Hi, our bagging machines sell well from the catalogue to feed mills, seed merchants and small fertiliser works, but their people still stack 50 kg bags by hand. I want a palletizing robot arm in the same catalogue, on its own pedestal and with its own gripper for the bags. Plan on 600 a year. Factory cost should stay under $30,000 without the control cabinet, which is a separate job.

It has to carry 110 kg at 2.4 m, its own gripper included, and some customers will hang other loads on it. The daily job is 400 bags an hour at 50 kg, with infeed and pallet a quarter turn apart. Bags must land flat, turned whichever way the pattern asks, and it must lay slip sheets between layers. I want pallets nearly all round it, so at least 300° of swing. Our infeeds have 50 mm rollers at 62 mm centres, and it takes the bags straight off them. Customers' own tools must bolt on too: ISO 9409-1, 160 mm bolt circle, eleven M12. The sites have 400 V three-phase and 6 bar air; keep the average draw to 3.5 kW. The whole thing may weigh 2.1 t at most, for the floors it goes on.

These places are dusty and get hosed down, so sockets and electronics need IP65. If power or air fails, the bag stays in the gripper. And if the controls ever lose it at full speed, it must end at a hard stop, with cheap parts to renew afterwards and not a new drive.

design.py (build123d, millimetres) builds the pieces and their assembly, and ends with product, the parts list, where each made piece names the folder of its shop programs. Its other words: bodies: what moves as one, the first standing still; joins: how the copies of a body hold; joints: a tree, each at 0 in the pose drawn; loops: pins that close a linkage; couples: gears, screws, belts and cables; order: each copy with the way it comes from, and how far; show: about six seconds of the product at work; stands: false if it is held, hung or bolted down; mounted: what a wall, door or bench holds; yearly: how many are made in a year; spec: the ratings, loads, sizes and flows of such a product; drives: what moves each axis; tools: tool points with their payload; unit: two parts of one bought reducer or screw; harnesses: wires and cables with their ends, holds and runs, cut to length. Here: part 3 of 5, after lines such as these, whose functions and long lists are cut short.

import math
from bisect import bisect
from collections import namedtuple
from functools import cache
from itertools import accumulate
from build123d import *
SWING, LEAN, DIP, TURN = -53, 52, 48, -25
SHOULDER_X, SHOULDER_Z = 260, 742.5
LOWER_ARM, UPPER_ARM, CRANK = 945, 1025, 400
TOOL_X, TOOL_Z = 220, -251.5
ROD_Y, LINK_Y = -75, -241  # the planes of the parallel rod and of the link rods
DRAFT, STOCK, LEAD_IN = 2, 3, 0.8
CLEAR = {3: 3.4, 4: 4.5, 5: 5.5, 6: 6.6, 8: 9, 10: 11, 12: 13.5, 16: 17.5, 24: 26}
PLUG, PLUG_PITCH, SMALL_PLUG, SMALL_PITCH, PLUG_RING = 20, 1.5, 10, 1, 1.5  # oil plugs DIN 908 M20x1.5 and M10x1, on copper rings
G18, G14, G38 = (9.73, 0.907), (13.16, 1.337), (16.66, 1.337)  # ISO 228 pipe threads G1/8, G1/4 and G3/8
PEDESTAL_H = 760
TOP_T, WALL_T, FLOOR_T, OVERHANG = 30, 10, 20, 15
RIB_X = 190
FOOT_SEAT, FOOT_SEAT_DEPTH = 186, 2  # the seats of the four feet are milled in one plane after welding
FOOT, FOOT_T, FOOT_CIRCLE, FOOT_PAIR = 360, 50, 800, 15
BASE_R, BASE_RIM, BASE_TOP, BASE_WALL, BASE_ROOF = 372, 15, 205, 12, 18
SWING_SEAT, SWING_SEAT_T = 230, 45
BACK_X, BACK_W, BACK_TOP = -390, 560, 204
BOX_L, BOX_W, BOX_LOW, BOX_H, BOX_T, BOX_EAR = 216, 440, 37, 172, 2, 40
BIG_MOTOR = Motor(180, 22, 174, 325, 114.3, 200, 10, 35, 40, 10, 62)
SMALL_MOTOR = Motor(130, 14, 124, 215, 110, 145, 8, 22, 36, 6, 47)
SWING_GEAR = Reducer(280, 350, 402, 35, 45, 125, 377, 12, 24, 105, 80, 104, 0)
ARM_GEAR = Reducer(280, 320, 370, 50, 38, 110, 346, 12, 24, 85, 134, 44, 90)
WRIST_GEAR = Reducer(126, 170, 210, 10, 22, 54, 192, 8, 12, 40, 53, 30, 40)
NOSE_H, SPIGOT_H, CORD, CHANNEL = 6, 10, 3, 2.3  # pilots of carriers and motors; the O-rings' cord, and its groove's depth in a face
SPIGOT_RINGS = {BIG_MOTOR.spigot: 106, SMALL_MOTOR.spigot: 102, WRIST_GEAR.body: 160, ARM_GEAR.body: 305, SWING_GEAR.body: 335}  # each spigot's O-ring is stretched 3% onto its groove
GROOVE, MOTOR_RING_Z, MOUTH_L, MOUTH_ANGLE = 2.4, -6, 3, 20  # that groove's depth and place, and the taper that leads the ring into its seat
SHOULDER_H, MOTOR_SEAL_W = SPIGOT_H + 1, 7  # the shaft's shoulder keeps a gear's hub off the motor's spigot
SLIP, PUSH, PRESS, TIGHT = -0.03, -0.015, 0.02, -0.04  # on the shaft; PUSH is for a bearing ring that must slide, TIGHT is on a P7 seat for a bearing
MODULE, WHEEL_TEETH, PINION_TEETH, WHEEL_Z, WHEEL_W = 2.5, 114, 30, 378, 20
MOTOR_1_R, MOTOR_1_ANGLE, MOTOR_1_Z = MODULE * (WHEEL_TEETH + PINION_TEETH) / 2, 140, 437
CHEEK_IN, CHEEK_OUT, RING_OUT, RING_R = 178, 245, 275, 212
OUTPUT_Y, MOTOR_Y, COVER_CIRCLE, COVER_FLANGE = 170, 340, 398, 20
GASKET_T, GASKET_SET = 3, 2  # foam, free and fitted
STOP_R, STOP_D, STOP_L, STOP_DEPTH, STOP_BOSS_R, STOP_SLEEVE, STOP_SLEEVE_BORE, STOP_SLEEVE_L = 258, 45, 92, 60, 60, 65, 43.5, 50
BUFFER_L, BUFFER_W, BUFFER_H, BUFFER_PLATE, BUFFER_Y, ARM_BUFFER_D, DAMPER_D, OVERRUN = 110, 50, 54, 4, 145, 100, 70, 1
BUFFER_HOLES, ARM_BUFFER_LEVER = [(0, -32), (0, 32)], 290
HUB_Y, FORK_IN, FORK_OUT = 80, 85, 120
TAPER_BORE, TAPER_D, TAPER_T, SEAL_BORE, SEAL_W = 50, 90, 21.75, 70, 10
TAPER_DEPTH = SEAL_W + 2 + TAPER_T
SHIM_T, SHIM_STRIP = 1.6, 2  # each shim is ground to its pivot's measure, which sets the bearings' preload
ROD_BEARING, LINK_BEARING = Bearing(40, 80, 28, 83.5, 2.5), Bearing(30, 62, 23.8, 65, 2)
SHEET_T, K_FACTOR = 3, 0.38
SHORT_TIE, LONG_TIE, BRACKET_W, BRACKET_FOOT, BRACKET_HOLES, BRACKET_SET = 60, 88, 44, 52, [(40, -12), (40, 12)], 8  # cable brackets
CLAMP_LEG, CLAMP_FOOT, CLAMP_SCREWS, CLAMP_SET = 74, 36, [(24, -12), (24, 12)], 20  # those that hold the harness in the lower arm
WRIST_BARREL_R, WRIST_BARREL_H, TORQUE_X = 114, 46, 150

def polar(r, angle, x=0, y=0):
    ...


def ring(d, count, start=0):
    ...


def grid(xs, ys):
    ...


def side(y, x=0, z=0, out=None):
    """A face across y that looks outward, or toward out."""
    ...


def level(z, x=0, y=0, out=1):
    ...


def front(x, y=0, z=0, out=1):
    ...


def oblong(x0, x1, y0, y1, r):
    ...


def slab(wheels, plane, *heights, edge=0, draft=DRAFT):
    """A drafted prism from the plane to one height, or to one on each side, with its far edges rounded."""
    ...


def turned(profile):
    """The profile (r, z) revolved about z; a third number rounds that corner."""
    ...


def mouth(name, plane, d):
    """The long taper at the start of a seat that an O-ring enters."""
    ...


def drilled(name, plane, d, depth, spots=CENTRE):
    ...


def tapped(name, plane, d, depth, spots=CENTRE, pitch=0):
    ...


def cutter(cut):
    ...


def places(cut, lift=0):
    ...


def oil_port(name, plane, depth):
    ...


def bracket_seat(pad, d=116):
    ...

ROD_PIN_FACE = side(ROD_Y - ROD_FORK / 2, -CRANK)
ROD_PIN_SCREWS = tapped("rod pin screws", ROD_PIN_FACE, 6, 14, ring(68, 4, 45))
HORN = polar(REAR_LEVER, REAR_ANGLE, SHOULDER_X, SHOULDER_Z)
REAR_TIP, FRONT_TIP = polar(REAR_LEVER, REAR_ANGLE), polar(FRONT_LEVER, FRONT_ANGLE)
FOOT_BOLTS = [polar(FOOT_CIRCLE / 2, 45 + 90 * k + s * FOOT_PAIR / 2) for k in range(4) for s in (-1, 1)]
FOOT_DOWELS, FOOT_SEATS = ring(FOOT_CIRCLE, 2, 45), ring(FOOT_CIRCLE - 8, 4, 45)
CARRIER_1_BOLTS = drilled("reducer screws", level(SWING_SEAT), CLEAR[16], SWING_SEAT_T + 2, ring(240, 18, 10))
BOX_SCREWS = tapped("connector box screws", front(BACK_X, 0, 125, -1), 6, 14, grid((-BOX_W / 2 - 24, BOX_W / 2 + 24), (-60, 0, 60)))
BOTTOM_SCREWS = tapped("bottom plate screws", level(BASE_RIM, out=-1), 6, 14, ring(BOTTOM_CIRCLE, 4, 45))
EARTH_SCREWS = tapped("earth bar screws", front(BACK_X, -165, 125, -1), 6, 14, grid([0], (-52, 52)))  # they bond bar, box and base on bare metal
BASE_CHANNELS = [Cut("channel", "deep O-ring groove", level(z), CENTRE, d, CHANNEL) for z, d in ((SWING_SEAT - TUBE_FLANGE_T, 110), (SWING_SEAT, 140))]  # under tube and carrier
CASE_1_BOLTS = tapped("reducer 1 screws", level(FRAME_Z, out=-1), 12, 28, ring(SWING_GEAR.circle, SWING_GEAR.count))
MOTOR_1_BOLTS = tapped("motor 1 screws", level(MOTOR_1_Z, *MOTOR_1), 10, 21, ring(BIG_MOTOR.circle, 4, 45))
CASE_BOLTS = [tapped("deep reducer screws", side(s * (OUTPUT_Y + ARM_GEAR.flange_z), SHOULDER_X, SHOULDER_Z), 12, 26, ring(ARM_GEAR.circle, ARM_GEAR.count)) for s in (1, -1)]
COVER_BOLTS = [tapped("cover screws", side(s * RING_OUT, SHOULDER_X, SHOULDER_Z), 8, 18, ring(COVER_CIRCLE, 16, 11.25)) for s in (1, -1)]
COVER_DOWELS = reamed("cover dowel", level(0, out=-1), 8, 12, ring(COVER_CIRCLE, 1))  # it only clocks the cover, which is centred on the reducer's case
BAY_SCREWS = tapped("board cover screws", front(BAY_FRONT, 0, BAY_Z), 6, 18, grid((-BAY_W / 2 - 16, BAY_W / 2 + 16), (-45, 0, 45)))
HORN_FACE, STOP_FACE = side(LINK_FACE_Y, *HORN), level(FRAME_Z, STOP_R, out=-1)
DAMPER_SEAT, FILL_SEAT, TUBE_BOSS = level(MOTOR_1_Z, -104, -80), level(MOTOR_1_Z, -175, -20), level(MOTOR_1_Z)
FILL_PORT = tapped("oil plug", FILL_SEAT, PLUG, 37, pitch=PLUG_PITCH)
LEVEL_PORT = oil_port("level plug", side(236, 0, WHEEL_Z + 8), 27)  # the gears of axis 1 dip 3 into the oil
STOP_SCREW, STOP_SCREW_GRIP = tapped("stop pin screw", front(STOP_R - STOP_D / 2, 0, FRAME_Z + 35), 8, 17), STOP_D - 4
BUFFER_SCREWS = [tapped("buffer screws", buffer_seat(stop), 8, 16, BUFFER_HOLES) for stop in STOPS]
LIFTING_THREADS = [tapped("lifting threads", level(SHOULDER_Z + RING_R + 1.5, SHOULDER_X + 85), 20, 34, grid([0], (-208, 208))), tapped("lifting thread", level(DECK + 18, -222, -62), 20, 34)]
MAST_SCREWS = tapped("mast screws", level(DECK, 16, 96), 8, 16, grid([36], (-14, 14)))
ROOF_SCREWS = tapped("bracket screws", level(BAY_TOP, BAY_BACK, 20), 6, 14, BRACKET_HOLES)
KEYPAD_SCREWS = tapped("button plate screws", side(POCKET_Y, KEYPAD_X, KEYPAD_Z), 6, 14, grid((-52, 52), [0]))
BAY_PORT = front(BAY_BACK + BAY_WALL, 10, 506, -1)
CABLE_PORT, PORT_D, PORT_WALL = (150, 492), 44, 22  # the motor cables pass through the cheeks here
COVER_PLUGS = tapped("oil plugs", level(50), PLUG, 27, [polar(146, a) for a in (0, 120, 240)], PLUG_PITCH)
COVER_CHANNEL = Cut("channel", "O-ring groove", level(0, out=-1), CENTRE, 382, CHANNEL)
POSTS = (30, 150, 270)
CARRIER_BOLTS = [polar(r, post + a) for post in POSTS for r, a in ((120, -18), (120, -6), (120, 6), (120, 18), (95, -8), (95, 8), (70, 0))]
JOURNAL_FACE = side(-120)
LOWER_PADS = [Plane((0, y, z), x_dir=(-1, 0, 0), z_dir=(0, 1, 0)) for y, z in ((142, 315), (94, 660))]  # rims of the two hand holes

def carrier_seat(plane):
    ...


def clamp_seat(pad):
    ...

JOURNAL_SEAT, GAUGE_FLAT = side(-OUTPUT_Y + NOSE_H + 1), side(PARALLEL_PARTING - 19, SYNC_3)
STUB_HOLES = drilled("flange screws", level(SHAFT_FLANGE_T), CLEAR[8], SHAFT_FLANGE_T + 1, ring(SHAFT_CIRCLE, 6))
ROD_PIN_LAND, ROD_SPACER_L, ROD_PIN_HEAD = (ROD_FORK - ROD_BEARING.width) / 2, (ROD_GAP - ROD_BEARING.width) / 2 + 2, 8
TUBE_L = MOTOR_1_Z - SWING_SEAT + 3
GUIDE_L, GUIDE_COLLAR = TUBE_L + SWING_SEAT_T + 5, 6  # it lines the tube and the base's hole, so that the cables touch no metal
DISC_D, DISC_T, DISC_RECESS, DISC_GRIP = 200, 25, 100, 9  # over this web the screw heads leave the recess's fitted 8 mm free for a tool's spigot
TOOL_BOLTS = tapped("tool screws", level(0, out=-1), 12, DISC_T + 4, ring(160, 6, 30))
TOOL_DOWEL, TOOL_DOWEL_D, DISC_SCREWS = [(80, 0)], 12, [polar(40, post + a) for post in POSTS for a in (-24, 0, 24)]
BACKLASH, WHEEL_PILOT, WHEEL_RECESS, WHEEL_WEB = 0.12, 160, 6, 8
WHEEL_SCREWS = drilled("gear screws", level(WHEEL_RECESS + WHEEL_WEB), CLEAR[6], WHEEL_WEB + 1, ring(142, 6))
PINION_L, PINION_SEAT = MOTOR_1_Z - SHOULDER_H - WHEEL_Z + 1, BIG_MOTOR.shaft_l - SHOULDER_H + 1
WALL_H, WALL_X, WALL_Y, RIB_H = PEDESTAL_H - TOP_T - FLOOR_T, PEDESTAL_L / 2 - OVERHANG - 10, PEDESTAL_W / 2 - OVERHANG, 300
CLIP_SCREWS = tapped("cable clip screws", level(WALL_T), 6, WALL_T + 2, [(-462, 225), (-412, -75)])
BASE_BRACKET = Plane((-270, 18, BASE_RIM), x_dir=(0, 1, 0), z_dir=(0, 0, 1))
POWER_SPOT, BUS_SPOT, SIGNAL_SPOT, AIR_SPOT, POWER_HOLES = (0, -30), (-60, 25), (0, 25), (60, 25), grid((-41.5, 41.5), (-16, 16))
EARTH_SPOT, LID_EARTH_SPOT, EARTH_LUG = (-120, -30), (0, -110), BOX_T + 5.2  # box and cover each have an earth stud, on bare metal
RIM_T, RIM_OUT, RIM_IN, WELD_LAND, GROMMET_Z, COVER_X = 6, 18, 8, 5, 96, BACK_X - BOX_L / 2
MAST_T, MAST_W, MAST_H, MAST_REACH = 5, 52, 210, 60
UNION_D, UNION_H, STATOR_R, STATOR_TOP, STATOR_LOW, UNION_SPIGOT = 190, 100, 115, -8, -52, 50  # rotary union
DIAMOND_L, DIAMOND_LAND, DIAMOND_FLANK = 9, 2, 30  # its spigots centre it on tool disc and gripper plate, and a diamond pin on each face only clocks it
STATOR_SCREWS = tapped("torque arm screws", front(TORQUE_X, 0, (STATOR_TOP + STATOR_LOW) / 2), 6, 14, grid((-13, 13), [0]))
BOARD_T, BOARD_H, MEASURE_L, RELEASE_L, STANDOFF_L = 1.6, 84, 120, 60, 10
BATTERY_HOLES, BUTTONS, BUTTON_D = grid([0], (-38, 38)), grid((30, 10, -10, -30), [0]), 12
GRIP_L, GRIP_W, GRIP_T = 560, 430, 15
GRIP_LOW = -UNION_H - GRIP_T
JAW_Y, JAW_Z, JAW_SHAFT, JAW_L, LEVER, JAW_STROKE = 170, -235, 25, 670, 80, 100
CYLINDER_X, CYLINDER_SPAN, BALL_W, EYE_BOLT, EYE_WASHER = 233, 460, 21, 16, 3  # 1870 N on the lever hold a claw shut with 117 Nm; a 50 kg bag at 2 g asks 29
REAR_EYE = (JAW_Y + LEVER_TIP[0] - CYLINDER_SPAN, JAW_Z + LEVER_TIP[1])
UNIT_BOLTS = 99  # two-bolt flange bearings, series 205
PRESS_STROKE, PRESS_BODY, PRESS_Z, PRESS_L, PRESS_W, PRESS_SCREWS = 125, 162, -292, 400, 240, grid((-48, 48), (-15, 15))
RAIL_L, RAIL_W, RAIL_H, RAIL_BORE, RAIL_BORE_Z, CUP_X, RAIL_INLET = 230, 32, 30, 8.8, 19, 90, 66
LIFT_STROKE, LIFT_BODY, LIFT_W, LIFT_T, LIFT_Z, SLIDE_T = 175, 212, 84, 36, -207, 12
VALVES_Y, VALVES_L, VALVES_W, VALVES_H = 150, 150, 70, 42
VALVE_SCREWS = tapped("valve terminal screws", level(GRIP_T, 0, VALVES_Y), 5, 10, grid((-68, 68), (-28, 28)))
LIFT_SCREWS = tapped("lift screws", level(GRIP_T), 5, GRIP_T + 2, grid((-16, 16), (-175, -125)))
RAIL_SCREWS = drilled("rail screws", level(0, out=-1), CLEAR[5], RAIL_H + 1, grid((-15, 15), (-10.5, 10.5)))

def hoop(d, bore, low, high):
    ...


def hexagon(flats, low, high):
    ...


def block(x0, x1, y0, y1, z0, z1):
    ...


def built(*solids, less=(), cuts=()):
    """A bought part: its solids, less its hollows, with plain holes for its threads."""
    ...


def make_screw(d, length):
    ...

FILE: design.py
def make_taper_cone():
    rollers = [Rot(0, 0, 18 * k) * Pos(0, 0, -128) * Rot(0, 14.12, 0) * Pos(0, 0, 136.7) * Solid.make_cone(4.47, 4.92, 13.6) for k in range(20)]
    return built(turned([(TAPER_BORE / 2, 1.75), (30, 1.75), (30, 4.4), (29, 4.4), (32, 18), (34.8, 18), (34.8, TAPER_T), (TAPER_BORE / 2 + 1, TAPER_T), (TAPER_BORE / 2, TAPER_T - 1)]), *rollers)


def make_damper():
    return built(turned([(0, -16), (5, -16), (5, 0), (DAMPER_D / 2, 0), (DAMPER_D / 2, BUFFER_PLATE), (DAMPER_D / 2 - 5, 86, 8), (0, 86)]))


def make_buffer():
    return built(slab(oblong(-BUFFER_W / 2, BUFFER_W / 2, -BUFFER_L / 2, BUFFER_L / 2, 5), Plane.XY, BUFFER_H, edge=3, draft=0),
                 cuts=[drilled("screws", level(BUFFER_H), d, depth, BUFFER_HOLES) for d, depth in ((CLEAR[8], BUFFER_H), (15, BUFFER_H - BUFFER_PLATE))])


def make_arm_buffer():
    return built(turned([(0, -20), (6, -20), (6, 0), (ARM_BUFFER_D / 2, 0), (ARM_BUFFER_D / 2, BUFFER_H, 4), (0, BUFFER_H)]))


MOTOR_BUNDLE, BAY_BUNDLE, ARM_BUNDLE, TRUNK = 16, 20, 18, 27


def make_cable_bush(bundle, wall):
    r, bore = PORT_D / 2, bundle / 2
    return built(turned([(bore + 4, -3), (r + 3, -3), (r + 3, 0), (r, 0), (r, wall), (r + 8, wall), (r + 8, wall + 5), (bore + 5, wall + 14), (bore, wall + 14), (bore, wall - 12)]))


Clip = namedtuple("Clip", "d t x band")
CONDUIT_CLIP, TRUNK_CLIP, ARM_CLIP = Clip(16.4, 1, -19, 15), Clip(TRUNK, 2.5, -28, 25), Clip(ARM_BUNDLE, 2.5, -22, 20)


def make_cable_clip(clip):
    d, t, x, band = clip
    loop = side(0, x, d / 2 + t, 1).location
    return built(block(x, band / 2 + 0.5, -band / 2, band / 2, 0, 2 * t), loop * hoop(d + 2 * t, 0, -band / 2, band / 2), less=[loop * hoop(d, 0, -band, band), hoop(CLEAR[6], 0, 0, 3 * t)])


EARTH_BAR, EARTH_WAYS = 10, grid([0], range(-35, 36, 10))


def make_earth_bar():
    half = EARTH_BAR / 2
    return built(block(-half - 2, half + 2, -60, 60, 0, EARTH_BAR), *[front(-half - 2, y, half, -1).location * make_screw(4, 2) for _, y in EARTH_WAYS],
                 cuts=[drilled("screws", level(EARTH_BAR), CLEAR[6], EARTH_BAR, EARTH_SCREWS.spots), drilled("ways", level(EARTH_BAR), 4.5, 8, EARTH_WAYS)])


BUTTON_TABS, BUTTON_DEPTH = grid([0], (-2.5, 2.5)), 23


def make_push_button():
    barrel = turned([(0, -18), (5, -18), (5, -12), (BUTTON_D / 2, -12), (BUTTON_D / 2, 0), (7, 0), (7, 0.7), (6.2, 1.5), (4.7, 1.5), (4.7, 0.5), (4.4, 0.5), (4.4, 1.8), (0, 1.8)])
    return built(barrel, *[Pos(x, y) * block(-1.1, 1.1, -0.25, 0.25, -BUTTON_DEPTH, -18) for x, y in BUTTON_TABS])


def make_hose_fitting(thread, hose):
    return built(hoop(thread[0], 0, -7, 0), hexagon(round(thread[0]) + 3, 0, 5.5), hoop(hose + 5.8, 0, 5.5, hose + 13), less=[hoop(hose - 2, 0, -7, 3), hoop(hose, 0, 2.5, hose + 13)])


ELBOW_H, ELBOW_REACH, THROTTLE_H = 14, 21, 30


def make_throttle(thread):
    """One-way flow control: the air enters the cylinder freely, and leaves past the needle, which sets the speed and is locked by its nut."""
    needle = side(0, 0, 11, -1).location
    return built(hoop(thread[0], 0, -7, 0), hexagon(round(thread[0]) + 3, 0, 5.5), hoop(12, 0, 5.5, THROTTLE_H), needle * hoop(5, 0, 0, 15), needle * hexagon(8, 7, 9.5), needle * hoop(8, 0, 12, 15),
                 less=[hoop(4, 0, -7, THROTTLE_H), hoop(6, 0, THROTTLE_H - 15, THROTTLE_H)])


def make_bleed_valve():
    knob = side(0, 0, 18, -1).location
    return built(hoop(G18[0], 0, -7, 0), hexagon(13, 0, 6), hoop(17, 0, 6, 28), turned([(0, 28), (6, 28), (4.5, 40), (0, 40)]), knob * hoop(10, 0, 0, 13), knob * block(-2.5, 2.5, -10, 10, 13, 19),
                 less=[hoop(4, 0, -7, 14)])


def make_hose_elbow():
    spout = front(0, 0, ELBOW_H).location
    return built(hoop(G18[0], 0, -6, 0), hexagon(13, 0, 5), hoop(12.8, 0, 5, 20.4), spout * hoop(12, 0, 0, ELBOW_REACH), less=[hoop(4.2, 0, -6, ELBOW_H), spout * hoop(6, 0, -2.5, ELBOW_REACH)])


def make_cup_stem():
    return built(hoop(G14[0], 0, 0, 9.5), hexagon(17, -6, 0), turned([(0, -6), (6, -6), (6, -15), (10, -17.25), (10, -19), (0, -19)]), less=[hoop(6, 0, -19, 10)])


def make_suction_cup():
    return built(turned([(6, -6), (6, -15), (22, -24), (12, -33), (28.5, -49), (30, -48), (16, -33), (27.6, -25), (27.6, -23.5), (9.2, -13.5), (9.2, -6)]))


def make_panel_socket():
    return built(hoop(16, 0, -15, 0), hexagon(20, 0, 4), less=[hoop(12, 8.4, -5, 4)])


def make_air_bulkhead():
    return built(hoop(16, 0, -20, 0), hexagon(19, 0, 6), hoop(14, 0, 6, 20), less=[hoop(6, 0, -20, 20), hoop(8, 0, -20, -2), hoop(8, 0, 2, 20)])


def make_power_socket():
    contacts = drilled("contacts", level(22), 3, 12, grid(range(-20, 21, 10), (-9, 0, 9)))
    return built(slab(oblong(-46.5, 46.5, -21.5, 21.5, 4), Plane.XY, 4, draft=0), slab(oblong(-36.5, 36.5, -21, 21, 5), Plane.XY, 29, draft=0), block(-28, 28, -16, 16, -14, 0),
                 less=[block(-32, 32, -17, 17, 22, 29)], cuts=[drilled("screws", level(4), CLEAR[4], 4, POWER_HOLES), contacts])


def make_battery():
    return built(block(-9, 9, -44, 44, 0, BOARD_T), slab(oblong(-16, 16, -30, 30, 4), Plane.XY, 20, draft=0), cuts=[drilled("ears", level(BOARD_T), CLEAR[3], BOARD_T, BATTERY_HOLES)])


# ---------------------------------------------------------------- servo motors: z = 0 on the flange, the shaft points down
def motor_levels(motor):
    """Front of the stator's room, front and back of the brake, and the joint of the lid."""
    return [round(motor.length * f) for f in (0.085, 0.65, 0.82, 0.84)]


def motor_bearing(motor):
    journal = 5 * (motor.shaft // 5 + 1)
    return journal, 2 * journal, round(0.45 * journal)


MOTOR_SOCKETS = {"motor": (-17, 28, "M23 6"), "resolver": (19, 21, "M17 9")}  # power with brake, and feedback: offset, diameter and plug


def motor_socket(motor, offset):
    """The mouth of an angled socket, which looks toward the flange."""
    return Vector(motor.body / 2 + 20, offset, motor_levels(motor)[3] - 16)


def motor_seal(motor):
    return motor_bearing(motor)[0], motor.seal, MOTOR_SEAL_W


def octagon(flats, low, high, edge=0):
    half, short = flats / 2 - 5, 0.23 * flats - 5
    corners = [(half, -short), (half, short), (short, half), (-short, half)]
    return slab([(s * x, s * y, 5) for s in (1, -1) for x, y in corners], level(low), high - low, edge=edge, draft=0)


def o_ring_groove(d, z):
    return hoop(d + 1, d - 2 * GROOVE, z - 2.05, z + 2.05)


def make_motor_housing(motor):
    (room, _, _, joint), (journal, seat, width), half = motor_levels(motor), motor_bearing(motor), motor.flange / 2
    flutes = [Rot(0, 0, 90 * k) * block(motor.body / 2 - 5, half, y - 3, y + 3, room + 22, joint - 22) for k in range(4) for y in (-0.12 * motor.body, 0.12 * motor.body)]
    return built(slab(oblong(-half, half, -half, half, 0.1 * motor.flange), Plane.XY, motor.flange_t, draft=0), octagon(motor.body - 4, motor.flange_t, joint), hoop(motor.spigot + SLIP, 0, -SPIGOT_H, 0),
                 octagon(motor.body, motor.flange_t, room + 14),  # the front shield
                 less=[hoop(motor.body - 20, 0, room, joint), hoop(seat, 0, room - width, room), hoop(journal + 1, 0, -SPIGOT_H, room), hoop(motor.seal, 0, -SPIGOT_H, MOTOR_SEAL_W - SPIGOT_H),
                       o_ring_groove(motor.spigot, MOTOR_RING_Z), *flutes],
                 cuts=[drilled("screws", level(motor.flange_t), CLEAR[motor.screw], motor.flange_t, ring(motor.circle, 4, 45))])


def make_motor_stator(motor):
    room, brake, _, _ = motor_levels(motor)
    slots = [Rot(0, 0, 30 * k) * block(0, 0.3 * motor.body, -1.5, 1.5, room, brake) for k in range(12)]
    return built(hoop(motor.body - 20, motor.body / 2 + 2, room + 20, brake - 20), hoop(motor.body - 30, 0.62 * motor.body, room + 3, brake - 3), less=slots)


def shaft_thread(motor):
    return tapped("shaft end", level(-motor.shaft_l, out=-1), motor.key, 24)


def make_motor_rotor(motor):
    (room, brake, back, _), (journal, _, width) = motor_levels(motor), motor_bearing(motor)
    key = block(0, motor.shaft / 2 + 0.3 * motor.key, -motor.key / 2 + 0.01, motor.key / 2 - 0.01, 2 - motor.shaft_l, -SHOULDER_H - 1)
    return built(hoop(motor.shaft + SLIP, 0, -motor.shaft_l, 0), key, hoop(journal + SLIP, 0, -SHOULDER_H, back + 20), hoop(journal + 8, 0, room, brake),
                 hoop(motor.body / 2, 0, room + 20, brake - 20), hoop(0.6 * motor.body, 0, brake + width + 5, brake + width + 9), cuts=[shaft_thread(motor)])


def make_motor_brake(motor):
    (_, brake, back, _), (journal, seat, width) = motor_levels(motor), motor_bearing(motor)
    return built(hoop(motor.body - 20, journal + 14, brake, back), less=[hoop(seat, 0, brake, brake + width), hoop(0.6 * motor.body + 4, 0, brake + width + 4.7, brake + width + 9.3)])


def make_motor_resolver(motor):
    back, journal = motor_levels(motor)[2], motor_bearing(motor)[0]
    return built(hoop(journal + 34, journal + 14, back, back + 5), hoop(journal + 26, journal + 1, back + 5, back + 20))


def make_motor_lid(motor):
    joint, shells, mouths = motor_levels(motor)[3], [], []
    for offset, d, _ in MOTOR_SOCKETS.values():
        x, y, z = motor_socket(motor, offset)
        shells += [Pos(x, y) * hoop(d, 0, z, joint + 28), block(0, x, y + 2 - d / 2, y - 2 + d / 2, joint + 4, joint + 25)]
        mouths.append(Pos(x, y) * hoop(d - 6, d - 11, z, z + 12))
    heads = [Pos(x, y, motor.length - 5) * make_screw(5, 2) for x, y in ring(motor.body - 26, 4, 45)]
    return built(octagon(motor.body, joint, motor.length - 5, edge=3), *shells, *heads, less=[hoop(motor.body - 20, 0, joint, motor.length - 10), *mouths])


# ---------------------------------------------------------------- cycloidal reducers: z = 0 on the output face
SPUR_W, ECCENTRIC, WRIST_MOTOR_Z = 14, 1.5, 106
SLEEVE_TOP, SLEEVE_BEARING = WHEEL_Z + WHEEL_RECESS - SWING_SEAT, (110, 140, 16)
SLEEVE_SEAT = SWING_GEAR.length - SLEEVE_BEARING[2]
SLEEVE_SCREWS = tapped("gear screws", level(SLEEVE_TOP), 6, 10, WHEEL_SCREWS.spots)
WRIST_MOTOR_BOLTS = tapped("motor screws", level(WRIST_MOTOR_Z), SMALL_MOTOR.screw, 18, ring(SMALL_MOTOR.circle, 4, 45))
CARRIER_GRIP = 90
CARRIER_HOLES = {SWING_GEAR: [tapped("base screws", level(0, out=-1), 16, 28, CARRIER_1_BOLTS.spots)],
                 ARM_GEAR: [drilled("arm screws", level(ARM_GEAR.length), d, depth, CARRIER_BOLTS) for d, depth in ((CLEAR[12], ARM_GEAR.length), (19, ARM_GEAR.length - CARRIER_GRIP))],
                 WRIST_GEAR: [tapped("disc screws", level(0, out=-1), 8, 16, DISC_SCREWS)]}

OIL_PORTS = {gear: [oil_port("oil plug", Plane(Rot(0, 0, angle) * front(r, 0, z).location), depth) for angle, r, z, depth in ports] for gear, ports in (
    (SWING_GEAR, [(37.5, 178, 25, 12)]), (ARM_GEAR, []), (WRIST_GEAR, [(-15, 106, 19, 31), (-15, 83, 90, 30)]))}  # a drain at the lower bearing; the wrist's upper plug fills to its level


def main_bearing(gear):
    return round(0.95 * gear.carrier), round(0.95 * gear.body), round(0.15 * gear.length)


def reducer_levels(gear):
    """Front of the case, and front and back of the room for the discs."""
    return round(0.07 * gear.length), round(0.32 * gear.length), round(0.7 * gear.length)


def output_seal(gear):
    return gear.carrier, main_bearing(gear)[1], reducer_levels(gear)[1] - reducer_levels(gear)[0] - main_bearing(gear)[2] - 1


def posts(gear, low, high, grow=0):
    k = gear.carrier / ARM_GEAR.carrier
    corners = ((max(70 * k, gear.bore / 2 + 24 * k + 6), 0), (120 * k, -18), (121 * k, 0), (120 * k, 18))
    return [slab([(*polar(r, post + a), 9.5 * k + grow) for r, a in corners], level(low), high - low, draft=0) for post in POSTS]


def crank_spots(gear):
    return [polar(gear.crank_r, post + 60) for post in POSTS]


def make_reducer_case(gear):
    (start, low, high), (_, seat, _), top = reducer_levels(gear), main_bearing(gear), gear.flange_z + gear.flange_t
    pins = [Pos(x, y) * hoop(5, 0, low + 1, high - 1) for x, y in ring(seat - 10, 40)]
    adapter = [hoop(gear.body + SLIP, SMALL_MOTOR.spigot, WRIST_MOTOR_Z - 22, WRIST_MOTOR_Z) - lift(WRIST_MOTOR_Z) * cutter(mouth("motor seat", Plane.XY, SMALL_MOTOR.spigot))] if gear == WRIST_GEAR else []
    ports = [port.plane.location for port in OIL_PORTS[gear]]
    scallops = [Pos(x, y) * hoop(26, 0, gear.flange_z, top - 12) for x, y in ring(gear.flange + 10, gear.count, 180 / gear.count)]
    gallery = OIL_PORTS[SWING_GEAR][0].plane.location * block(-5, 5, -5, 20, -18, -9)  # it leads the oil past the main bearing
    return built(hoop(gear.body + SLIP, seat, start, WRIST_MOTOR_Z if adapter else gear.length), hoop(gear.flange, seat, gear.flange_z, top), hoop(seat, seat - 10, low, high), *pins, *adapter,
                 *[port * hoop(16, 0, -2, 0) for port in ports], *[port * hoop(16, 0, -5, -2) for port in ports[:1]],
                 less=[o_ring_groove(gear.body, seal_level(gear)), *[port * hoop(16, 0, 0, 4) for port in ports], *[*scallops, gallery] * (gear == SWING_GEAR)],
                 cuts=[drilled("screws", level(top), CLEAR[gear.screw], gear.flange_t, ring(gear.circle, gear.count)), *OIL_PORTS[gear]] + [WRIST_MOTOR_BOLTS] * len(adapter))


def seal_level(gear):
    return gear.flange_z - 8 if gear == ARM_GEAR else gear.flange_z + gear.flange_t + 8


def make_reducer_carrier(gear):
    (_, low, high), (journal, _, width) = reducer_levels(gear), main_bearing(gear)
    nose = [hoop(gear.nose + SLIP, 0, -NOSE_H, 0)] if gear.nose else []
    bores = [hoop(gear.bore, 0, low, gear.length)] if gear.nose else [hoop(gear.bore, 0, 0, gear.length), hoop(SLEEVE_BEARING[1], 0, SLEEVE_SEAT, gear.length), hoop(124, 0, SLEEVE_SEAT - 4, gear.length)]
    return built(hoop(gear.carrier + SLIP, 0, 0, low - width), hoop(journal + SLIP, 0, 0, low), *posts(gear, low, high), hoop(journal + SLIP, 0, high, gear.length),
                 hoop(gear.carrier, 0, high + width, gear.length), *nose,
                 less=bores, cuts=[drilled("crank seats", level(gear.length), gear.carrier // 9, gear.length - low, crank_spots(gear)), *CARRIER_HOLES[gear]])


def make_reducer_disc(gear):
    _, low, high = reducer_levels(gear)
    thick = (high - low) / 2 - 1
    return built(hoop(main_bearing(gear)[1] - 16 - 2 * ECCENTRIC, gear.bore + 4, 0, thick), less=posts(gear, 0, thick, 2 * ECCENTRIC),
                 cuts=[drilled("eccentric seats", level(thick), gear.carrier // 7, thick, crank_spots(gear))])


def make_reducer_crank(gear):
    _, low, high = reducer_levels(gear)
    cams = [Pos(s * ECCENTRIC, 0) * hoop(gear.carrier // 7, 0, a, b) for s, a, b in ((1, low, (low + high) / 2), (-1, (low + high) / 2, high))]
    return built(hoop(gear.carrier // 9, 0, low, gear.length + 2), *cams, hoop(gear.spur - 1, 0, gear.length + 2, gear.length + 2 + SPUR_W))


def make_input_sleeve():
    gear, journal = SWING_GEAR, SLEEVE_BEARING[0]
    return built(hoop(journal + 8, gear.bore, SLEEVE_SEAT - 3, SLEEVE_SEAT), hoop(journal + SLIP, gear.bore, SLEEVE_SEAT, gear.length), hoop(journal + 8, gear.bore, gear.length, SLEEVE_TOP),
                 hoop(2 * gear.crank_r - gear.spur, gear.bore, gear.length + 2, SLEEVE_TOP), hoop(WHEEL_PILOT + SLIP, gear.bore, SLEEVE_TOP - 11, SLEEVE_TOP), cuts=[SLEEVE_SCREWS])


INPUT_L = {BIG_MOTOR: MOTOR_Y - OUTPUT_Y - ARM_GEAR.length, SMALL_MOTOR: WRIST_MOTOR_Z - WRIST_GEAR.length}


def make_input_gear(gear, motor):
    """Drawn on its motor's shaft."""
    floor = -motor.shaft_l
    return built(hoop(2 * gear.crank_r - gear.spur, CLEAR[motor.key], -INPUT_L[motor], floor + 2), hoop(1.6 * motor.shaft, 0, floor + 1 if gear == WRIST_GEAR else floor - 2, -SHOULDER_H),
                 less=[hoop(motor.shaft, 0, floor - 0.5, 0), hoop(CLEAR[motor.key], 0, floor - 4, 0), block(0, motor.shaft / 2 + 0.33 * motor.key, -motor.key / 2, motor.key / 2, floor + 1.5, 0)])


# ---------------------------------------------------------------- the gripper's bought units
STATOR_AIR, STATOR_SOCKET = tapped("air inlet", level(STATOR_TOP, -16, 140), G14[0], 10, pitch=G14[1]), level(STATOR_TOP + 8, 16, 140)
ROTOR_AIR, ROTOR_SOCKET = tapped("air outlet", front(UNION_D / 2 - 2, 0, -76), G14[0], 10, pitch=G14[1]), front(-UNION_D / 2 - 6, 0, -76, -1)


def socket_m12(plane):
    return plane.location * turned([(0, -9), (8, -9), (8, 0), (6, 0), (6, -5), (4.2, -5), (4.2, 0), (0, 0)])


def diamond_pin():
    """Relieved along x, toward the spigot and away from it; it bears on its two lands."""
    r, slope = (TOOL_DOWEL_D + SLIP) / 2, math.tan(math.radians(DIAMOND_FLANK))
    tip = math.sqrt(r**2 - (DIAMOND_LAND / 2) ** 2) + DIAMOND_LAND / 2 / slope
    with BuildPart() as pin:
        add(turned([(0, 0), (r, 0), (r, DIAMOND_L - LEAD_IN), (r - LEAD_IN, DIAMOND_L), (0, DIAMOND_L)]))
        with BuildSketch():
            Polygon((tip * slope, 0), (0, tip), (-tip * slope, 0), (0, -tip), align=None)
        extrude(amount=DIAMOND_L, mode=Mode.INTERSECT)
    return pin.part


def make_union_rotor():
    dowels = [face.location * Pos(*TOOL_DOWEL[0]) * diamond_pin() for face in (level(0), level(-UNION_H, out=-1))]
    return built(hoop(UNION_D, 0, -UNION_H, 0), hoop(DISC_RECESS + SLIP, 0, 0, 5), hoop(UNION_SPIGOT + SLIP, 0, -UNION_H - 5, 0), *dowels, socket_m12(ROTOR_SOCKET),
                 less=[hoop(UNION_D + 2, UNION_D - 8, STATOR_LOW - 0.1, STATOR_TOP + 0.1), ROTOR_AIR.plane.location * hoop(22, 0, 0, 4), hoop(84, 0, -70, 5)],
                 cuts=[drilled("tool screws", level(0), CLEAR[12], UNION_H, TOOL_BOLTS.spots), ROTOR_AIR])


def make_union_stator():
    return built(hoop(2 * STATOR_R, 0, STATOR_LOW, STATOR_TOP), block(0, TORQUE_X, -25, 25, STATOR_LOW, STATOR_TOP), block(-34, 34, 0, 156, STATOR_LOW, STATOR_TOP), socket_m12(STATOR_SOCKET),
                 less=[hoop(UNION_D - 7.9, 0, STATOR_LOW, STATOR_TOP)], cuts=[STATOR_SCREWS, STATOR_AIR])


def make_bearing_unit_housing():
    flange = [(-UNIT_BOLTS / 2, 0, 12.5), (0, 0, 35), (UNIT_BOLTS / 2, 0, 12.5), (0, 0, 35)]
    return built(slab(flange, Plane.XY, 12, draft=0), turned([(0, 12), (34, 12), (33, 30, 3), (0, 30)]),
                 less=[hoop(33.8, 0, 0, 31), hoop(44.06, 0, 14.97, 23.03), hoop(50, 0, 0, 10.5), hoop(50, 0, 27.5, 31)], cuts=[drilled("bolts", level(12), 11.5, 12, grid((-UNIT_BOLTS / 2, UNIT_BOLTS / 2), [0]))])


GRUB = tapped("grub screw", front(JAW_SHAFT / 2 + 5, 0, 34), 6, 7)


def make_bearing_unit_insert():
    return built(hoop(33.7, JAW_SHAFT + 0.02, 4.7, 38.8), hoop(44, 33, 15, 23), cuts=[GRUB])


# Each cylinder comes with a magnetic sensor along its stroke; the lead leaves it over the plane's origin
SENSOR_H = 8
JAW_SENSOR, PRESS_SENSOR, LIFT_SENSOR = side(35, 0, 92), side(24, 42, GRIP_LOW - 145), front(LIFT_W / 2, 0, 205)


def stroke_sensor(plane, stroke):
    return slab(oblong(-6, 6, -stroke - 7, 7, 2), plane, SENSOR_H, draft=0)


# Cylinder ISO 15552, 63 x 100, along z from its rear eye; drawn with the rod out
BARREL_REAR, BARREL_FRONT, CAP_HALF, CAP_L, BALL_R = 32, 253, 37.5, 38, 14.29
JAW_PORTS = tapped("ports", side(CAP_HALF), G38[0], 9, grid([0], (-BARREL_REAR - CAP_L / 2, -BARREL_FRONT + CAP_L / 2)), G38[1])


def rod_eye(z):
    return side(0, 0, z, 1).location * hoop(42, 0, -7.5, 7.5), Pos(0, 0, z) * Solid.make_sphere(BALL_R + 0.04)


def make_cylinder_barrel():
    eye, seat = rod_eye(0)
    caps = [slab(oblong(-CAP_HALF, CAP_HALF, -CAP_HALF, CAP_HALF, 8), level(z), CAP_L, draft=0) for z in (BARREL_REAR, BARREL_FRONT - CAP_L)]
    return built(eye, block(-19, 19, -7.5, 7.5, 0, BARREL_REAR), block(-35, 35, -35, 35, BARREL_REAR - 10, BARREL_REAR), *caps, stroke_sensor(JAW_SENSOR, JAW_STROKE),
                 slab(oblong(-35, 35, -35, 35, 16), level(BARREL_REAR), BARREL_FRONT - BARREL_REAR, draft=0), hoop(45, 0, BARREL_FRONT, BARREL_FRONT + 28),
                 less=[seat, hoop(63, 0, BARREL_REAR + CAP_L, BARREL_FRONT - CAP_L), hoop(20.06, 0, 100, 290)], cuts=[JAW_PORTS])


def make_cylinder_rod():
    eye, seat = rod_eye(CYLINDER_SPAN)
    piston = BARREL_REAR + CAP_L + JAW_STROKE
    return built(hoop(62.94, 0, piston, BARREL_FRONT - CAP_L), hoop(20, 0, piston, CYLINDER_SPAN - 30), hexagon(24, CYLINDER_SPAN - 70, CYLINDER_SPAN - 54),
                 block(-9, 9, -7.5, 7.5, CYLINDER_SPAN - 34, CYLINDER_SPAN), eye, less=[seat])


def make_eye_ball():
    return built(Solid.make_sphere(BALL_R), less=[hoop(EYE_BOLT + 0.02, 0, -15, 15), hoop(30, 0, BALL_W / 2, 15), hoop(30, 0, -15, -BALL_W / 2)])


GUIDES = grid((-36, 0, 36), [0])
GUIDE_SCREWS, SLIDE_SCREWS = tapped("body screws", level(GRIP_LOW), 8, 18, PRESS_SCREWS), tapped("plate screws", level(PRESS_Z, out=-1), 8, 12, PRESS_SCREWS)
PRESS_PORTS = tapped("ports", side(24, 0, -235), G18[0], 9, grid((-18, 18), [0]), G18[1])


def make_guide_body():
    low = GRIP_LOW - PRESS_BODY
    return built(slab(oblong(-56, 56, -24, 24, 3), level(low), PRESS_BODY, draft=0), stroke_sensor(PRESS_SENSOR, PRESS_STROKE), less=[hoop(32, 0, low + 17, GRIP_LOW - 8)],
                 cuts=[drilled("rod bores", level(low, out=-1), 16.06, PRESS_BODY - 8, GUIDES), GUIDE_SCREWS, PRESS_PORTS])


def make_guide_slide():
    top = GRIP_LOW - 8
    return built(slab(oblong(-55, 55, -22, 22, 3), level(PRESS_Z), SLIDE_T, draft=0), *[Pos(x, y) * hoop(16, 0, PRESS_Z, top) for x, y in GUIDES],
                 hoop(31.94, 0, GRIP_LOW - PRESS_BODY + 17 + PRESS_STROKE, top), cuts=[SLIDE_SCREWS])


# Guided cylinder 20 x 175: z = 0 under its slide, and +y toward the end plate
LIFT_RODS, LIFT_LOW = grid((-28, 0, 28), [0]), SLIDE_T + 3
LIFT_PORTS = tapped("ports", side(LIFT_T / 2, 0, 170), G18[0], 8, grid((-16, 16), [0]), G18[1])
LIFT_RAIL_SCREWS = tapped("rail screws", level(0, out=-1), 5, SLIDE_T, RAIL_SCREWS.spots)

def make_lift_body():
    return built(slab(oblong(-LIFT_W / 2, LIFT_W / 2, -LIFT_T / 2, LIFT_T / 2, 3), level(LIFT_LOW), LIFT_BODY, draft=0), stroke_sensor(LIFT_SENSOR, LIFT_STROKE),
                 less=[hoop(20, 0, LIFT_LOW + 17, LIFT_LOW + LIFT_BODY - 8)],
                 cuts=[drilled("rod bores", level(LIFT_LOW, out=-1), 10.06, LIFT_BODY - 8, LIFT_RODS), drilled("screws", side(-LIFT_T / 2, 0, -LIFT_Z), CLEAR[5], LIFT_T, LIFT_SCREWS.spots), LIFT_PORTS])


def make_lift_slide():
    top = LIFT_LOW + LIFT_BODY - 8
    return built(slab(oblong(1 - LIFT_W / 2, LIFT_W / 2 - 1, -RAIL_W / 2, RAIL_W / 2, 3), Plane.XY, SLIDE_T, draft=0), *[Pos(x, y) * hoop(10, 0, 0, top) for x, y in LIFT_RODS],
                 hoop(19.94, 0, LIFT_LOW + 17 + LIFT_STROKE, top), cuts=[LIFT_RAIL_SCREWS])


VALVE_PORTS = drilled("push-in ports", level(0, 0, -8, -1), 6, 16, grid((-49, -35, -7, 7, 35, 49), [0]))
VALVE_END_PORTS = [drilled("push-in ports", front(s * VALVES_L / 2, 0, 6, s), 6, 16, grid((-14 * s, 0, 14 * s), [0])) for s in (1, -1)]
VALVE_INLET, VALVE_SOCKET = drilled("push-in inlet", front(VALVES_L / 2, -10, 26), 8, 18), front(-VALVES_L / 2 - 8, -10, 26, -1)
SENSOR_SOCKETS = [*[level(0, x, 9, -1) for x in (48, -48, 21)], *[front(s * VALVES_L / 2, 12, 26, s) for s in (1, -1)]]  # M8: left and right claw, press, left and right lift
BLEED_PORT = tapped("bleed port", side(VALVES_W / 2 + 12, 0, 24), G18[0], 9, pitch=G18[1])  # in the gallery behind the non-return inlet


def make_valve_terminal():
    valves = [block(x - 11, x + 11, -VALVES_W / 2, VALVES_W / 2, 12, VALVES_H) for x in range(-48, 49, 24)]
    return built(block(-VALVES_L / 2, VALVES_L / 2, -VALVES_W / 2, VALVES_W / 2, 0, 12), block(-VALVES_L / 2, VALVES_L / 2, -21, 21, 12, 37), *valves, socket_m12(VALVE_SOCKET),
                 block(-10, 10, 0, BLEED_PORT.plane.origin.Y, 0, 34),
                 less=[socket.location * hoop(8, 5.5, -7, 0) for socket in SENSOR_SOCKETS],
                 cuts=[drilled("screws", level(12), CLEAR[5], 12, VALVE_SCREWS.spots), VALVE_PORTS, *VALVE_END_PORTS, VALVE_INLET, BLEED_PORT])


# ---------------------------------------------------------------- where the links stand
BASE = Pos(0, 0, PEDESTAL_H - FOOT_SEAT_DEPTH)
FRAME = BASE * Rot(0, 0, SWING)
SHOULDER = FRAME * Pos(SHOULDER_X, 0, SHOULDER_Z)
LOWER, PARALLEL = SHOULDER * Rot(0, LEAN, 0), SHOULDER * Rot(0, DIP, 0)
ELBOW = LOWER * Pos(0, 0, LOWER_ARM) * Rot(0, -LEAN, 0)
UPPER = ELBOW * Rot(0, DIP, 0)
WRIST = UPPER * Pos(UPPER_ARM, 0, 0) * Rot(0, -DIP, 0)
FLANGE = WRIST * Pos(TOOL_X, 0, TOOL_Z)
TOOL = FLANGE * Rot(0, 0, TURN)
ROD = PARALLEL * Pos(-CRANK, ROD_Y, 0) * Rot(0, LEAN - DIP - 90, 0)
LOWER_LINK = FRAME * Pos(HORN[0], LINK_Y, HORN[1]) * Rot(0, LEAN - 90, 0)
UPPER_LINK = ELBOW * Pos(FRONT_TIP[0], LINK_Y, FRONT_TIP[1]) * Rot(0, DIP, 0)
BOX = BASE * front(BACK_X - BOX_L, 0, BOX_LOW + BOX_H / 2).location
RIM, EARTH_AT = BASE * Pos(COVER_X, 0, BOX_LOW + BOX_H), BASE * EARTH_SCREWS.plane.offset(BOX_T).location
LID = RIM * Pos(0, 0, RIM_T + GASKET_SET)
BAY, KEYPAD = (FRAME * cut.plane.offset(GASKET_SET).location for cut in (BAY_SCREWS, KEYPAD_SCREWS))
HALVES = {"left": TOOL, "right": TOOL * Rot(0, 0, 180)}  # of the gripper
CYLINDER = Pos(CYLINDER_X, *REAR_EYE) * Rot(-90, 0, 90)
LIFT, VALVES = Pos(GRIP_L / 2 + GRIP_T + LIFT_T / 2, 0, LIFT_Z) * Rot(0, 0, 90), TOOL * Pos(0, VALVES_Y, -UNION_H)
MOTOR_AT = {1: FRAME * MOTOR_1_BOLTS.plane.location, 2: SHOULDER * side(MOTOR_Y).location * Rot(0, 0, 90), 3: SHOULDER * side(-MOTOR_Y).location * Rot(0, 0, -90),
            4: FLANGE * Pos(0, 0, DISC_T + WRIST_MOTOR_Z)}
FLIP, UP, DOWN, LEFT, RIGHT, AHEAD, BACK = Rot(180, 0, 0), (0, 0, 1), (0, 0, -1), (0, 1, 0), (0, -1, 0), (1, 0, 0), (-1, 0, 0)


def at(frame, *point):
    return [round(v, 3) for v in (frame * Pos(*point)).position]


def heading(frame, way=UP):
    return [round(v, 6) for v in ((frame * Pos(*way)).position - frame.position).normalized()]


def lift(z):
    return Pos(0, 0, z)


# ---------------------------------------------------------------- the fitter's plan: every copy with its body, place, join and step
# Cap screws are class 10.9. Every screw that bears a load and has no stiff nut is tightened to torque with thread locker.
FITTED, JOINS = {}, []


def fit(piece, body, *spots, join=None, to=None):
    known = FITTED.setdefault(piece, [])
    copies = [f"{piece}-{len(known) + k + 1}" for k in range(len(spots))]
    known += [(body, spot) for spot in spots]
    JOINS.extend([copy, to, join] for copy in copies if join)
    return copies


def spots_of(piece):
    return [spot for _, spot in FITTED[piece]]


def step(copies, frame, way=UP, travel=60):
    return {"put": copies, "from": heading(frame, way), "travel": travel}


def put(piece, body, *spots, way=UP, travel=60, **join):
    return step(fit(piece, body, *spots, **join), spots[0], way, travel)


def moved(copies, frame, *moves):
    """A step of several straight moves, from the place outward."""
    return {"put": copies, "path": [[round(v, 3) for v in (frame * Pos(*move)).position - frame.position] for move in moves]}


def aside(name, steps, frame, way=UP, travel=300):
    return [{"group": name, "steps": steps}, step(["@" + name], frame, way, travel)]


def screws(body, frame, cut, grip, length, d=0, kind="Screw", travel=0):
    """A screw in each hole of the cut, with its head that far over it."""
    return put(f"{kind} M{d or cut.d}x{length}", body, *[frame * spot for spot in places(cut, grip)], travel=travel or length + 4)


def pedestal():
    top, welded = PEDESTAL_H - TOP_T, dict(join="weld", to="Pedestal top-1", travel=60)
    steps = [put("Pedestal top", "base", lift(top)),
             put("Pedestal rib", "base", *[front(s * RIB_X, 0, top - RIB_H / 2, s).location for s in (1, -1)], way=RIGHT, **welded),
             put("Pedestal side", "base", *[front(s * (WALL_X - WALL_T), 0, top - WALL_H / 2, s).location for s in (1, -1)], way=RIGHT, **welded),
             *[put("Pedestal front", "base", Rot(0, 0, a) * side(WALL_T - WALL_Y, 0, top - WALL_H / 2).location, **welded) for a in (0, 180)],
             put("Floor plate", "base", Location(), way=DOWN)]
    JOINS.extend([f"Pedestal {wall}-{k}", f"Pedestal front-{j}", "weld"] for wall in ("rib", "side") for k in (1, 2) for j in (1, 2))
    JOINS.extend([f"Pedestal {wall}-{k}", "Floor plate-1", "weld"] for wall in ("front", "side") for k in (1, 2))
    wall = spots_of("Pedestal front")[0]
    clips = [put("Cable clip", "base", *[wall * spot * Rot(0, 0, 12) for spot in places(CLIP_SCREWS)]), screws("base", wall, CLIP_SCREWS, 2 * CONDUIT_CLIP.t, 12, kind="Button screw")]
    return [*aside("pedestal", steps, BASE), *clips, put("Dowel", "base", *[BASE * Pos(x, y, -20) for x, y in FOOT_DOWELS], join="press", to="Pedestal top-1")]


def reducer(name, gear, frame, case_body, output, carrier_body):
    """The parts of one reducer: its case stands at frame, its carrier at output."""
    (start, low, high), width = reducer_levels(gear), main_bearing(gear)[2]
    return [*fit(name + " case", case_body, frame), *fit(name + " main bearing", case_body, frame * lift(low - width), frame * lift(high)), *fit(name + " oil seal", case_body, frame * lift(start)),
            *fit(name + " carrier", carrier_body, output), *fit(name + " disc", carrier_body, output * Pos(ECCENTRIC, 0, low), output * Pos(-ECCENTRIC, 0, (low + high) / 2)),
            *fit(name + " crank", carrier_body, *[output * Pos(x, y) for x, y in crank_spots(gear)])]


def o_ring(body, frame, groove):
    return put(f"O-ring {groove:g}", body, frame)


def spigot_ring(body, frame, spigot):
    return o_ring(body, frame, SPIGOT_RINGS[spigot])


def face_ring(body, frame, channel):
    return o_ring(body, frame * channel.plane.offset(-channel.depth / 2).location, channel.d - CORD)


def servo(axis, body, turn=0):
    """A motor with what drives its reducer, built aside and screwed on."""
    name, motor = ("Wrist motor", SMALL_MOTOR) if axis == 4 else ("Motor", BIG_MOTOR)
    frame, rotor, (room, brake, _, _) = MOTOR_AT[axis], f"rotor {axis}", motor_levels(motor)
    shaft = frame * Rot(0, 0, turn)
    parts = [copy for part in ("housing", "stator", "brake", "resolver", "lid") for copy in fit(f"{name} {part}", body, frame)]
    parts += fit(name + " bearing", body, frame * lift(room - motor_bearing(motor)[2]), frame * lift(brake)) + fit(name + " rotor", rotor, shaft)
    parts += fit(name + " shaft seal", body, frame * lift(MOTOR_SEAL_W - SPIGOT_H) * FLIP)
    steps = [{"put": parts}, spigot_ring(body, frame * lift(MOTOR_RING_Z) * FLIP, motor.spigot)]
    if axis == 1:
        washer = shaft * lift(-SHOULDER_H - PINION_SEAT) * FLIP
        steps += [put("Pinion", rotor, shaft * lift(-SHOULDER_H - PINION_L), way=DOWN), put("Pinion washer", rotor, washer), put("Screw M10x25", rotor, washer * lift(6))]
    else:
        steps += [put(("Wrist" if axis == 4 else "Arm") + " reducer input gear", rotor, shaft, way=DOWN), put("Screw M6x35" if axis == 4 else "Screw M10x40", rotor, shaft * lift(-INPUT_L[motor]) * FLIP)]
    bolts = tapped("motor screws", level(0), motor.screw, 0, ring(motor.circle, 4, 45))
    return [*aside(f"motor {axis}", steps, frame, travel=80), screws(body, frame, bolts, motor.flange_t, 30 if axis == 4 else 40)]


def oil_plugs(frame, *cuts, body="frame"):
    """Every gearbox can be filled, levelled and drained."""
    washer, plug = ("Sealing ring", "Oil plug") if cuts[0].d == PLUG else ("Small sealing ring", "Small oil plug")
    return [put(piece, body, *[frame * spot for spot in places(cut, z)], travel=25) for cut in cuts for piece, z in ((washer, 0), (plug, PLUG_RING))]


def cable_mast():
    foot = FRAME * MAST_SCREWS.plane.location
    head = foot * front(0, -MAST_REACH, MAST_H, -1).location * Rot(0, 0, 180)
    steps = [put("Cable mast", "frame", foot), put("Trunk clamp", "frame", head), put("Screw M6x20", "frame", head * lift(2 * TRUNK_CLIP.t)), put("Nut M6", "frame", head * lift(-MAST_T) * FLIP)]
    return [put("Cable guide", "base", BASE * lift(SWING_SEAT + TUBE_L), travel=GUIDE_L + 10, join="rests", to="Cable tube-1"),
            *aside("cable mast", steps, foot, travel=60), screws("frame", FRAME, MAST_SCREWS, MAST_T, 16)]


def swing_drive():
    gear, seat = SWING_GEAR, lift(SWING_SEAT)
    wheel = FRAME * Rot(0, 0, MOTOR_1_ANGLE)
    unit = [{"put": [*reducer("Swing reducer", gear, FRAME * seat, "frame", BASE * seat, "base"), *fit("Swing reducer input sleeve", "centre gear", wheel * seat),
                     *fit("Swing reducer input bearing", "base", BASE * seat * lift(SLEEVE_SEAT))]},
            spigot_ring("frame", FRAME * seat * lift(seal_level(gear)), gear.body), put("Centre gear", "centre gear", wheel * lift(WHEEL_Z)), screws("centre gear", wheel * seat, SLEEVE_SCREWS, WHEEL_WEB, 16)]
    bracket = BASE * BASE_BRACKET.location
    bottom = [put("Bottom plate", "base", BASE * lift(BASE_RIM - SHEET_T)), put("Short bracket", "base", bracket),
              put("Button screw M6x12", "base", *[bracket * Pos(x, y, -SHEET_T) * FLIP for x, y in BRACKET_HOLES]), put("Nut M6", "base", *[bracket * Pos(x, y, SHEET_T) for x, y in BRACKET_HOLES])]
    stop = FRAME * STOP_FACE.location
    pin = [put("Stop pin", "frame", stop), put("Stop sleeve", "frame", stop * lift(STOP_L - STOP_SLEEVE_L - 2), join="press", to="Stop pin-1")]
    steps = [put("Frame", "frame", FRAME), put("Tube seal", "frame", FRAME * lift(MOTOR_1_Z - 1) * FLIP, way=DOWN, join="press", to="Frame-1"),
             *aside("reducer 1", unit, FRAME, DOWN, 120), screws("frame", FRAME, CASE_1_BOLTS, gear.flange_t, 70), put("Cable tube", "base", BASE * seat, way=DOWN, travel=220),
             *aside("base", [put("Base", "base", BASE), *[face_ring("base", BASE, channel) for channel in BASE_CHANNELS]], BASE, DOWN, 60), screws("base", BASE * seat, CARRIER_HOLES[gear][0], SWING_SEAT_T, 70),
             *aside("bottom", bottom, BASE, DOWN, 100), screws("base", BASE, BOTTOM_SCREWS, SHEET_T, 12, kind="Button screw")]
    return [*aside("swing drive", steps, BASE), *[put(piece, "base", BASE * Pos(x, y, FOOT_T + z), travel=90) for x, y in FOOT_BOLTS for piece, z in (("Washer M24", 0), ("Base bolt", 4))],
            *servo(1, "frame", MOTOR_1_ANGLE + 180 / PINION_TEETH), *oil_plugs(FRAME, FILL_PORT), *oil_plugs(FRAME, LEVEL_PORT), *oil_plugs(FRAME * seat, *OIL_PORTS[gear]),
            *aside("stop pin", pin, FRAME, AHEAD, 200), screws("frame", FRAME, STOP_SCREW, STOP_SCREW_GRIP, 55),
            put("Thread cap", "frame", *[FRAME * spot for cut in LIFTING_THREADS for spot in places(cut)], travel=25), put("Damper", "frame", FRAME * DAMPER_SEAT.location),
            *[move for cut in BUFFER_SCREWS for move in (put("Buffer", "frame", FRAME * cut.plane.location, travel=25), screws("frame", FRAME, cut, BUFFER_PLATE, 16))],
            *cable_mast(), put("Short bracket", "frame", FRAME * ROOF_SCREWS.plane.location), screws("frame", FRAME, ROOF_SCREWS, SHEET_T, 12, kind="Button screw"),
            *[put("Cable bush", "frame", FRAME * side(s * CHEEK_IN, *CABLE_PORT).location) for s in (1, -1)], put("Bay grommet", "frame", FRAME * BAY_PORT.location)]


def connector_box():
    """TIG welded all round, then tapped and coated. It goes on over the harness's end, when the trunk has been drawn through the base's open tunnel and strapped there."""
    outside, wall = lambda spot: BOX * Pos(*spot) * FLIP, BASE * front(BACK_X - BOX_T).location
    JOINS.append(["Box rim-1", "Box floor-1", "weld"])
    steps = [put("Box floor", "base", wall), put("Connector box", "base", BOX, way=LEFT, join="weld", to="Box floor-1"), put("Box rim", "base", RIM, join="weld", to="Connector box-1"),
             put("Box grommet", "base", wall * Pos(0, GROMMET_Z)), put("Power socket", "base", outside(POWER_SPOT)),
             put("Screw M4x12", "base", *[outside(POWER_SPOT) * Pos(x, y, 4) for x, y in POWER_HOLES]), put("Nut M4", "base", *[BOX * Pos(*POWER_SPOT) * Pos(x, y, BOX_T) for x, y in POWER_HOLES]),
             put("Bus socket", "base", outside(BUS_SPOT)), put("Tool socket", "base", outside(SIGNAL_SPOT)), put("Air bulkhead", "base", outside(AIR_SPOT)),
             put("Lock nut M16", "base", *[BOX * Pos(*spot, BOX_T) for spot in (BUS_SPOT, SIGNAL_SPOT, AIR_SPOT)]),
             put("Earth stud", "base", outside(EARTH_SPOT)), *[put("Nut M6", "base", BOX * Pos(*EARTH_SPOT, z)) for z in (BOX_T, EARTH_LUG + 1)]]
    return [*aside("connector box", steps, BOX, DOWN, 60), screws("base", BASE, BOX_SCREWS, BOX_T, 12, kind="Button screw"),
            put("Earth bar", "base", EARTH_AT), put("Earth screw", "base", *[BASE * spot for spot in places(EARTH_SCREWS, BOX_T + EARTH_BAR)])]


def hub(seat, housing, body):
    return put("Taper bearing cup", body, seat, join="press", to=housing)


def hub_bearing(face, housing, body, shaft_body):
    """Cup, cone and seal behind one face of a hub."""
    seat = face * lift(-TAPER_DEPTH)
    return [hub(seat, housing, body), put("Taper bearing cone", shaft_body, seat), put("Pivot seal", body, face * FLIP, way=DOWN, join="press", to=housing)]


def stub_shaft(piece, body, frame, s):
    ear = frame * side(s * FORK_OUT).location
    shims = [put("Pivot shim", body, ear)] if piece == "Pivot shaft" else []
    face = ear * lift(SHIM_T * len(shims))
    return [*shims, put(piece, body, face, travel=90), screws(body, face, STUB_HOLES, 0, 25, 8)]


def bearing_rings(name, spot, housing, body, pin_body):
    """The outer ring is pressed into the housing, if one is named."""
    return step(fit(name + " outer ring", body, spot, join=housing and "press", to=housing) + fit(name + " inner ring", pin_body, spot), spot)


def rod_with_bearings(piece, body, frame, length, pin_bodies):
    name, bearing = ("Rod bearing", ROD_BEARING) if piece == "Parallel rod" else ("Link bearing", LINK_BEARING)
    steps = [put(piece, body, frame)]
    for x, pin_body in zip((0, length), pin_bodies):
        seat = frame * side(bearing.width / 2, x, out=-1).location
        steps += [bearing_rings(name, seat, piece + "-1", body, pin_body), put(f"Circlip {bearing.d}", body, seat * lift(bearing.width))]
    return steps


def pad_bracket(body, frame, pad, inward):
    spot = frame * pad.location * Pos(-BRACKET_SET, 0)
    bracket = put("Long bracket", body, spot * lift(SHEET_T) * FLIP, way=DOWN, travel=110) if inward else put("Short bracket", body, spot)
    return [bracket, screws(body, frame, bracket_seat(pad)[1], SHEET_T, 12, kind="Button screw")]


def harness_clamps():
    """Each clamp is closed at its mark on the harness, which is drawn out of the hand hole for that; then its bracket is pushed in and screwed on from outside."""
    steps = []
    for k, pad in enumerate(LOWER_PADS, 1):
        foot = LOWER * pad.location * Pos(CLAMP_SET, 0, SHEET_T) * FLIP
        tip = foot * front(0, 0, CLAMP_LEG, -1).location * Rot(0, 0, -90)
        clamp = [put("Clamp bracket", "lower arm", foot), put("Arm clamp", "lower arm", tip), put("Screw M6x16", "lower arm", tip * lift(2 * ARM_CLIP.t)), put("Nut M6", "lower arm", tip * lift(-SHEET_T) * FLIP)]
        steps += [*aside(f"harness clamp {k}", clamp, foot, DOWN, 120), screws("lower arm", LOWER, clamp_seat(pad)[1], SHEET_T, 12, kind="Button screw")]
    return steps


def shoulder():
    journal = LOWER * JOURNAL_FACE.location * FLIP
    crank = [put("Parallel arm", "parallel arm", PARALLEL), put("Journal pin", "parallel arm", PARALLEL * JOURNAL_SEAT.offset(-5).location, travel=80, join="press", to="Parallel arm-1"),
             bearing_rings("Rod bearing", journal, None, "lower arm", "parallel arm")]  # it is pressed on by its inner ring, and slides into the lower arm
    arms = [put("Lower arm", "lower arm", LOWER),
            *[move for s in (1, -1) for move in hub_bearing(LOWER * side(s * HUB_Y, 0, LOWER_ARM).location, "Lower arm-1", "lower arm", "upper arm")],
            *aside("parallel arm", crank, PARALLEL, RIGHT, 60)]
    JOINS.append(["Journal pin-1", "Rod bearing inner ring-1", "press"])
    steps = aside("arms", arms, FRAME, travel=500)
    for axis, s, arm, body in ((2, 1, LOWER, "lower arm"), (3, -1, PARALLEL, "parallel arm")):
        face, cover = side(s * OUTPUT_Y).location, SHOULDER * side(s * RING_OUT).location
        unit = [{"put": reducer("Arm reducer", ARM_GEAR, SHOULDER * face, "frame", arm * face, body)}, spigot_ring("frame", SHOULDER * face * lift(seal_level(ARM_GEAR)) * FLIP, ARM_GEAR.body)]
        lid = [put("Gearbox cover", "frame", cover), face_ring("frame", cover, COVER_CHANNEL), *oil_plugs(cover, COVER_PLUGS)]
        steps += [*aside(f"reducer {axis}", unit, cover, travel=130),
                  screws(body, arm, carrier_seat(side(s * OUTPUT_Y))[2], CARRIER_GRIP, 110),  # flange sealant round these screws keeps the oil in; it is left undrawn
                  screws("frame", FRAME, CASE_BOLTS[axis - 2], ARM_GEAR.flange_t, 60),  # last, when the case has found the arms' axis
                  put("Cover dowel", "frame", *[cover * Pos(x, y, -COVER_DOWELS.depth) for x, y in COVER_DOWELS.spots], join="press", to="Frame-1"),
                  *aside(f"cover {axis}", lid, cover, travel=60), screws("frame", FRAME, COVER_BOLTS[axis - 2], COVER_FLANGE, 35), *servo(axis, "frame")]
    return steps


def rod_pin(body, frame, bearing):
    return [put("Rod pin", body, frame * ROD_PIN_FACE.location, travel=106, join="press", to=f"Rod bearing inner ring-{bearing}"), screws(body, frame, ROD_PIN_SCREWS, ROD_PIN_HEAD, 20)]
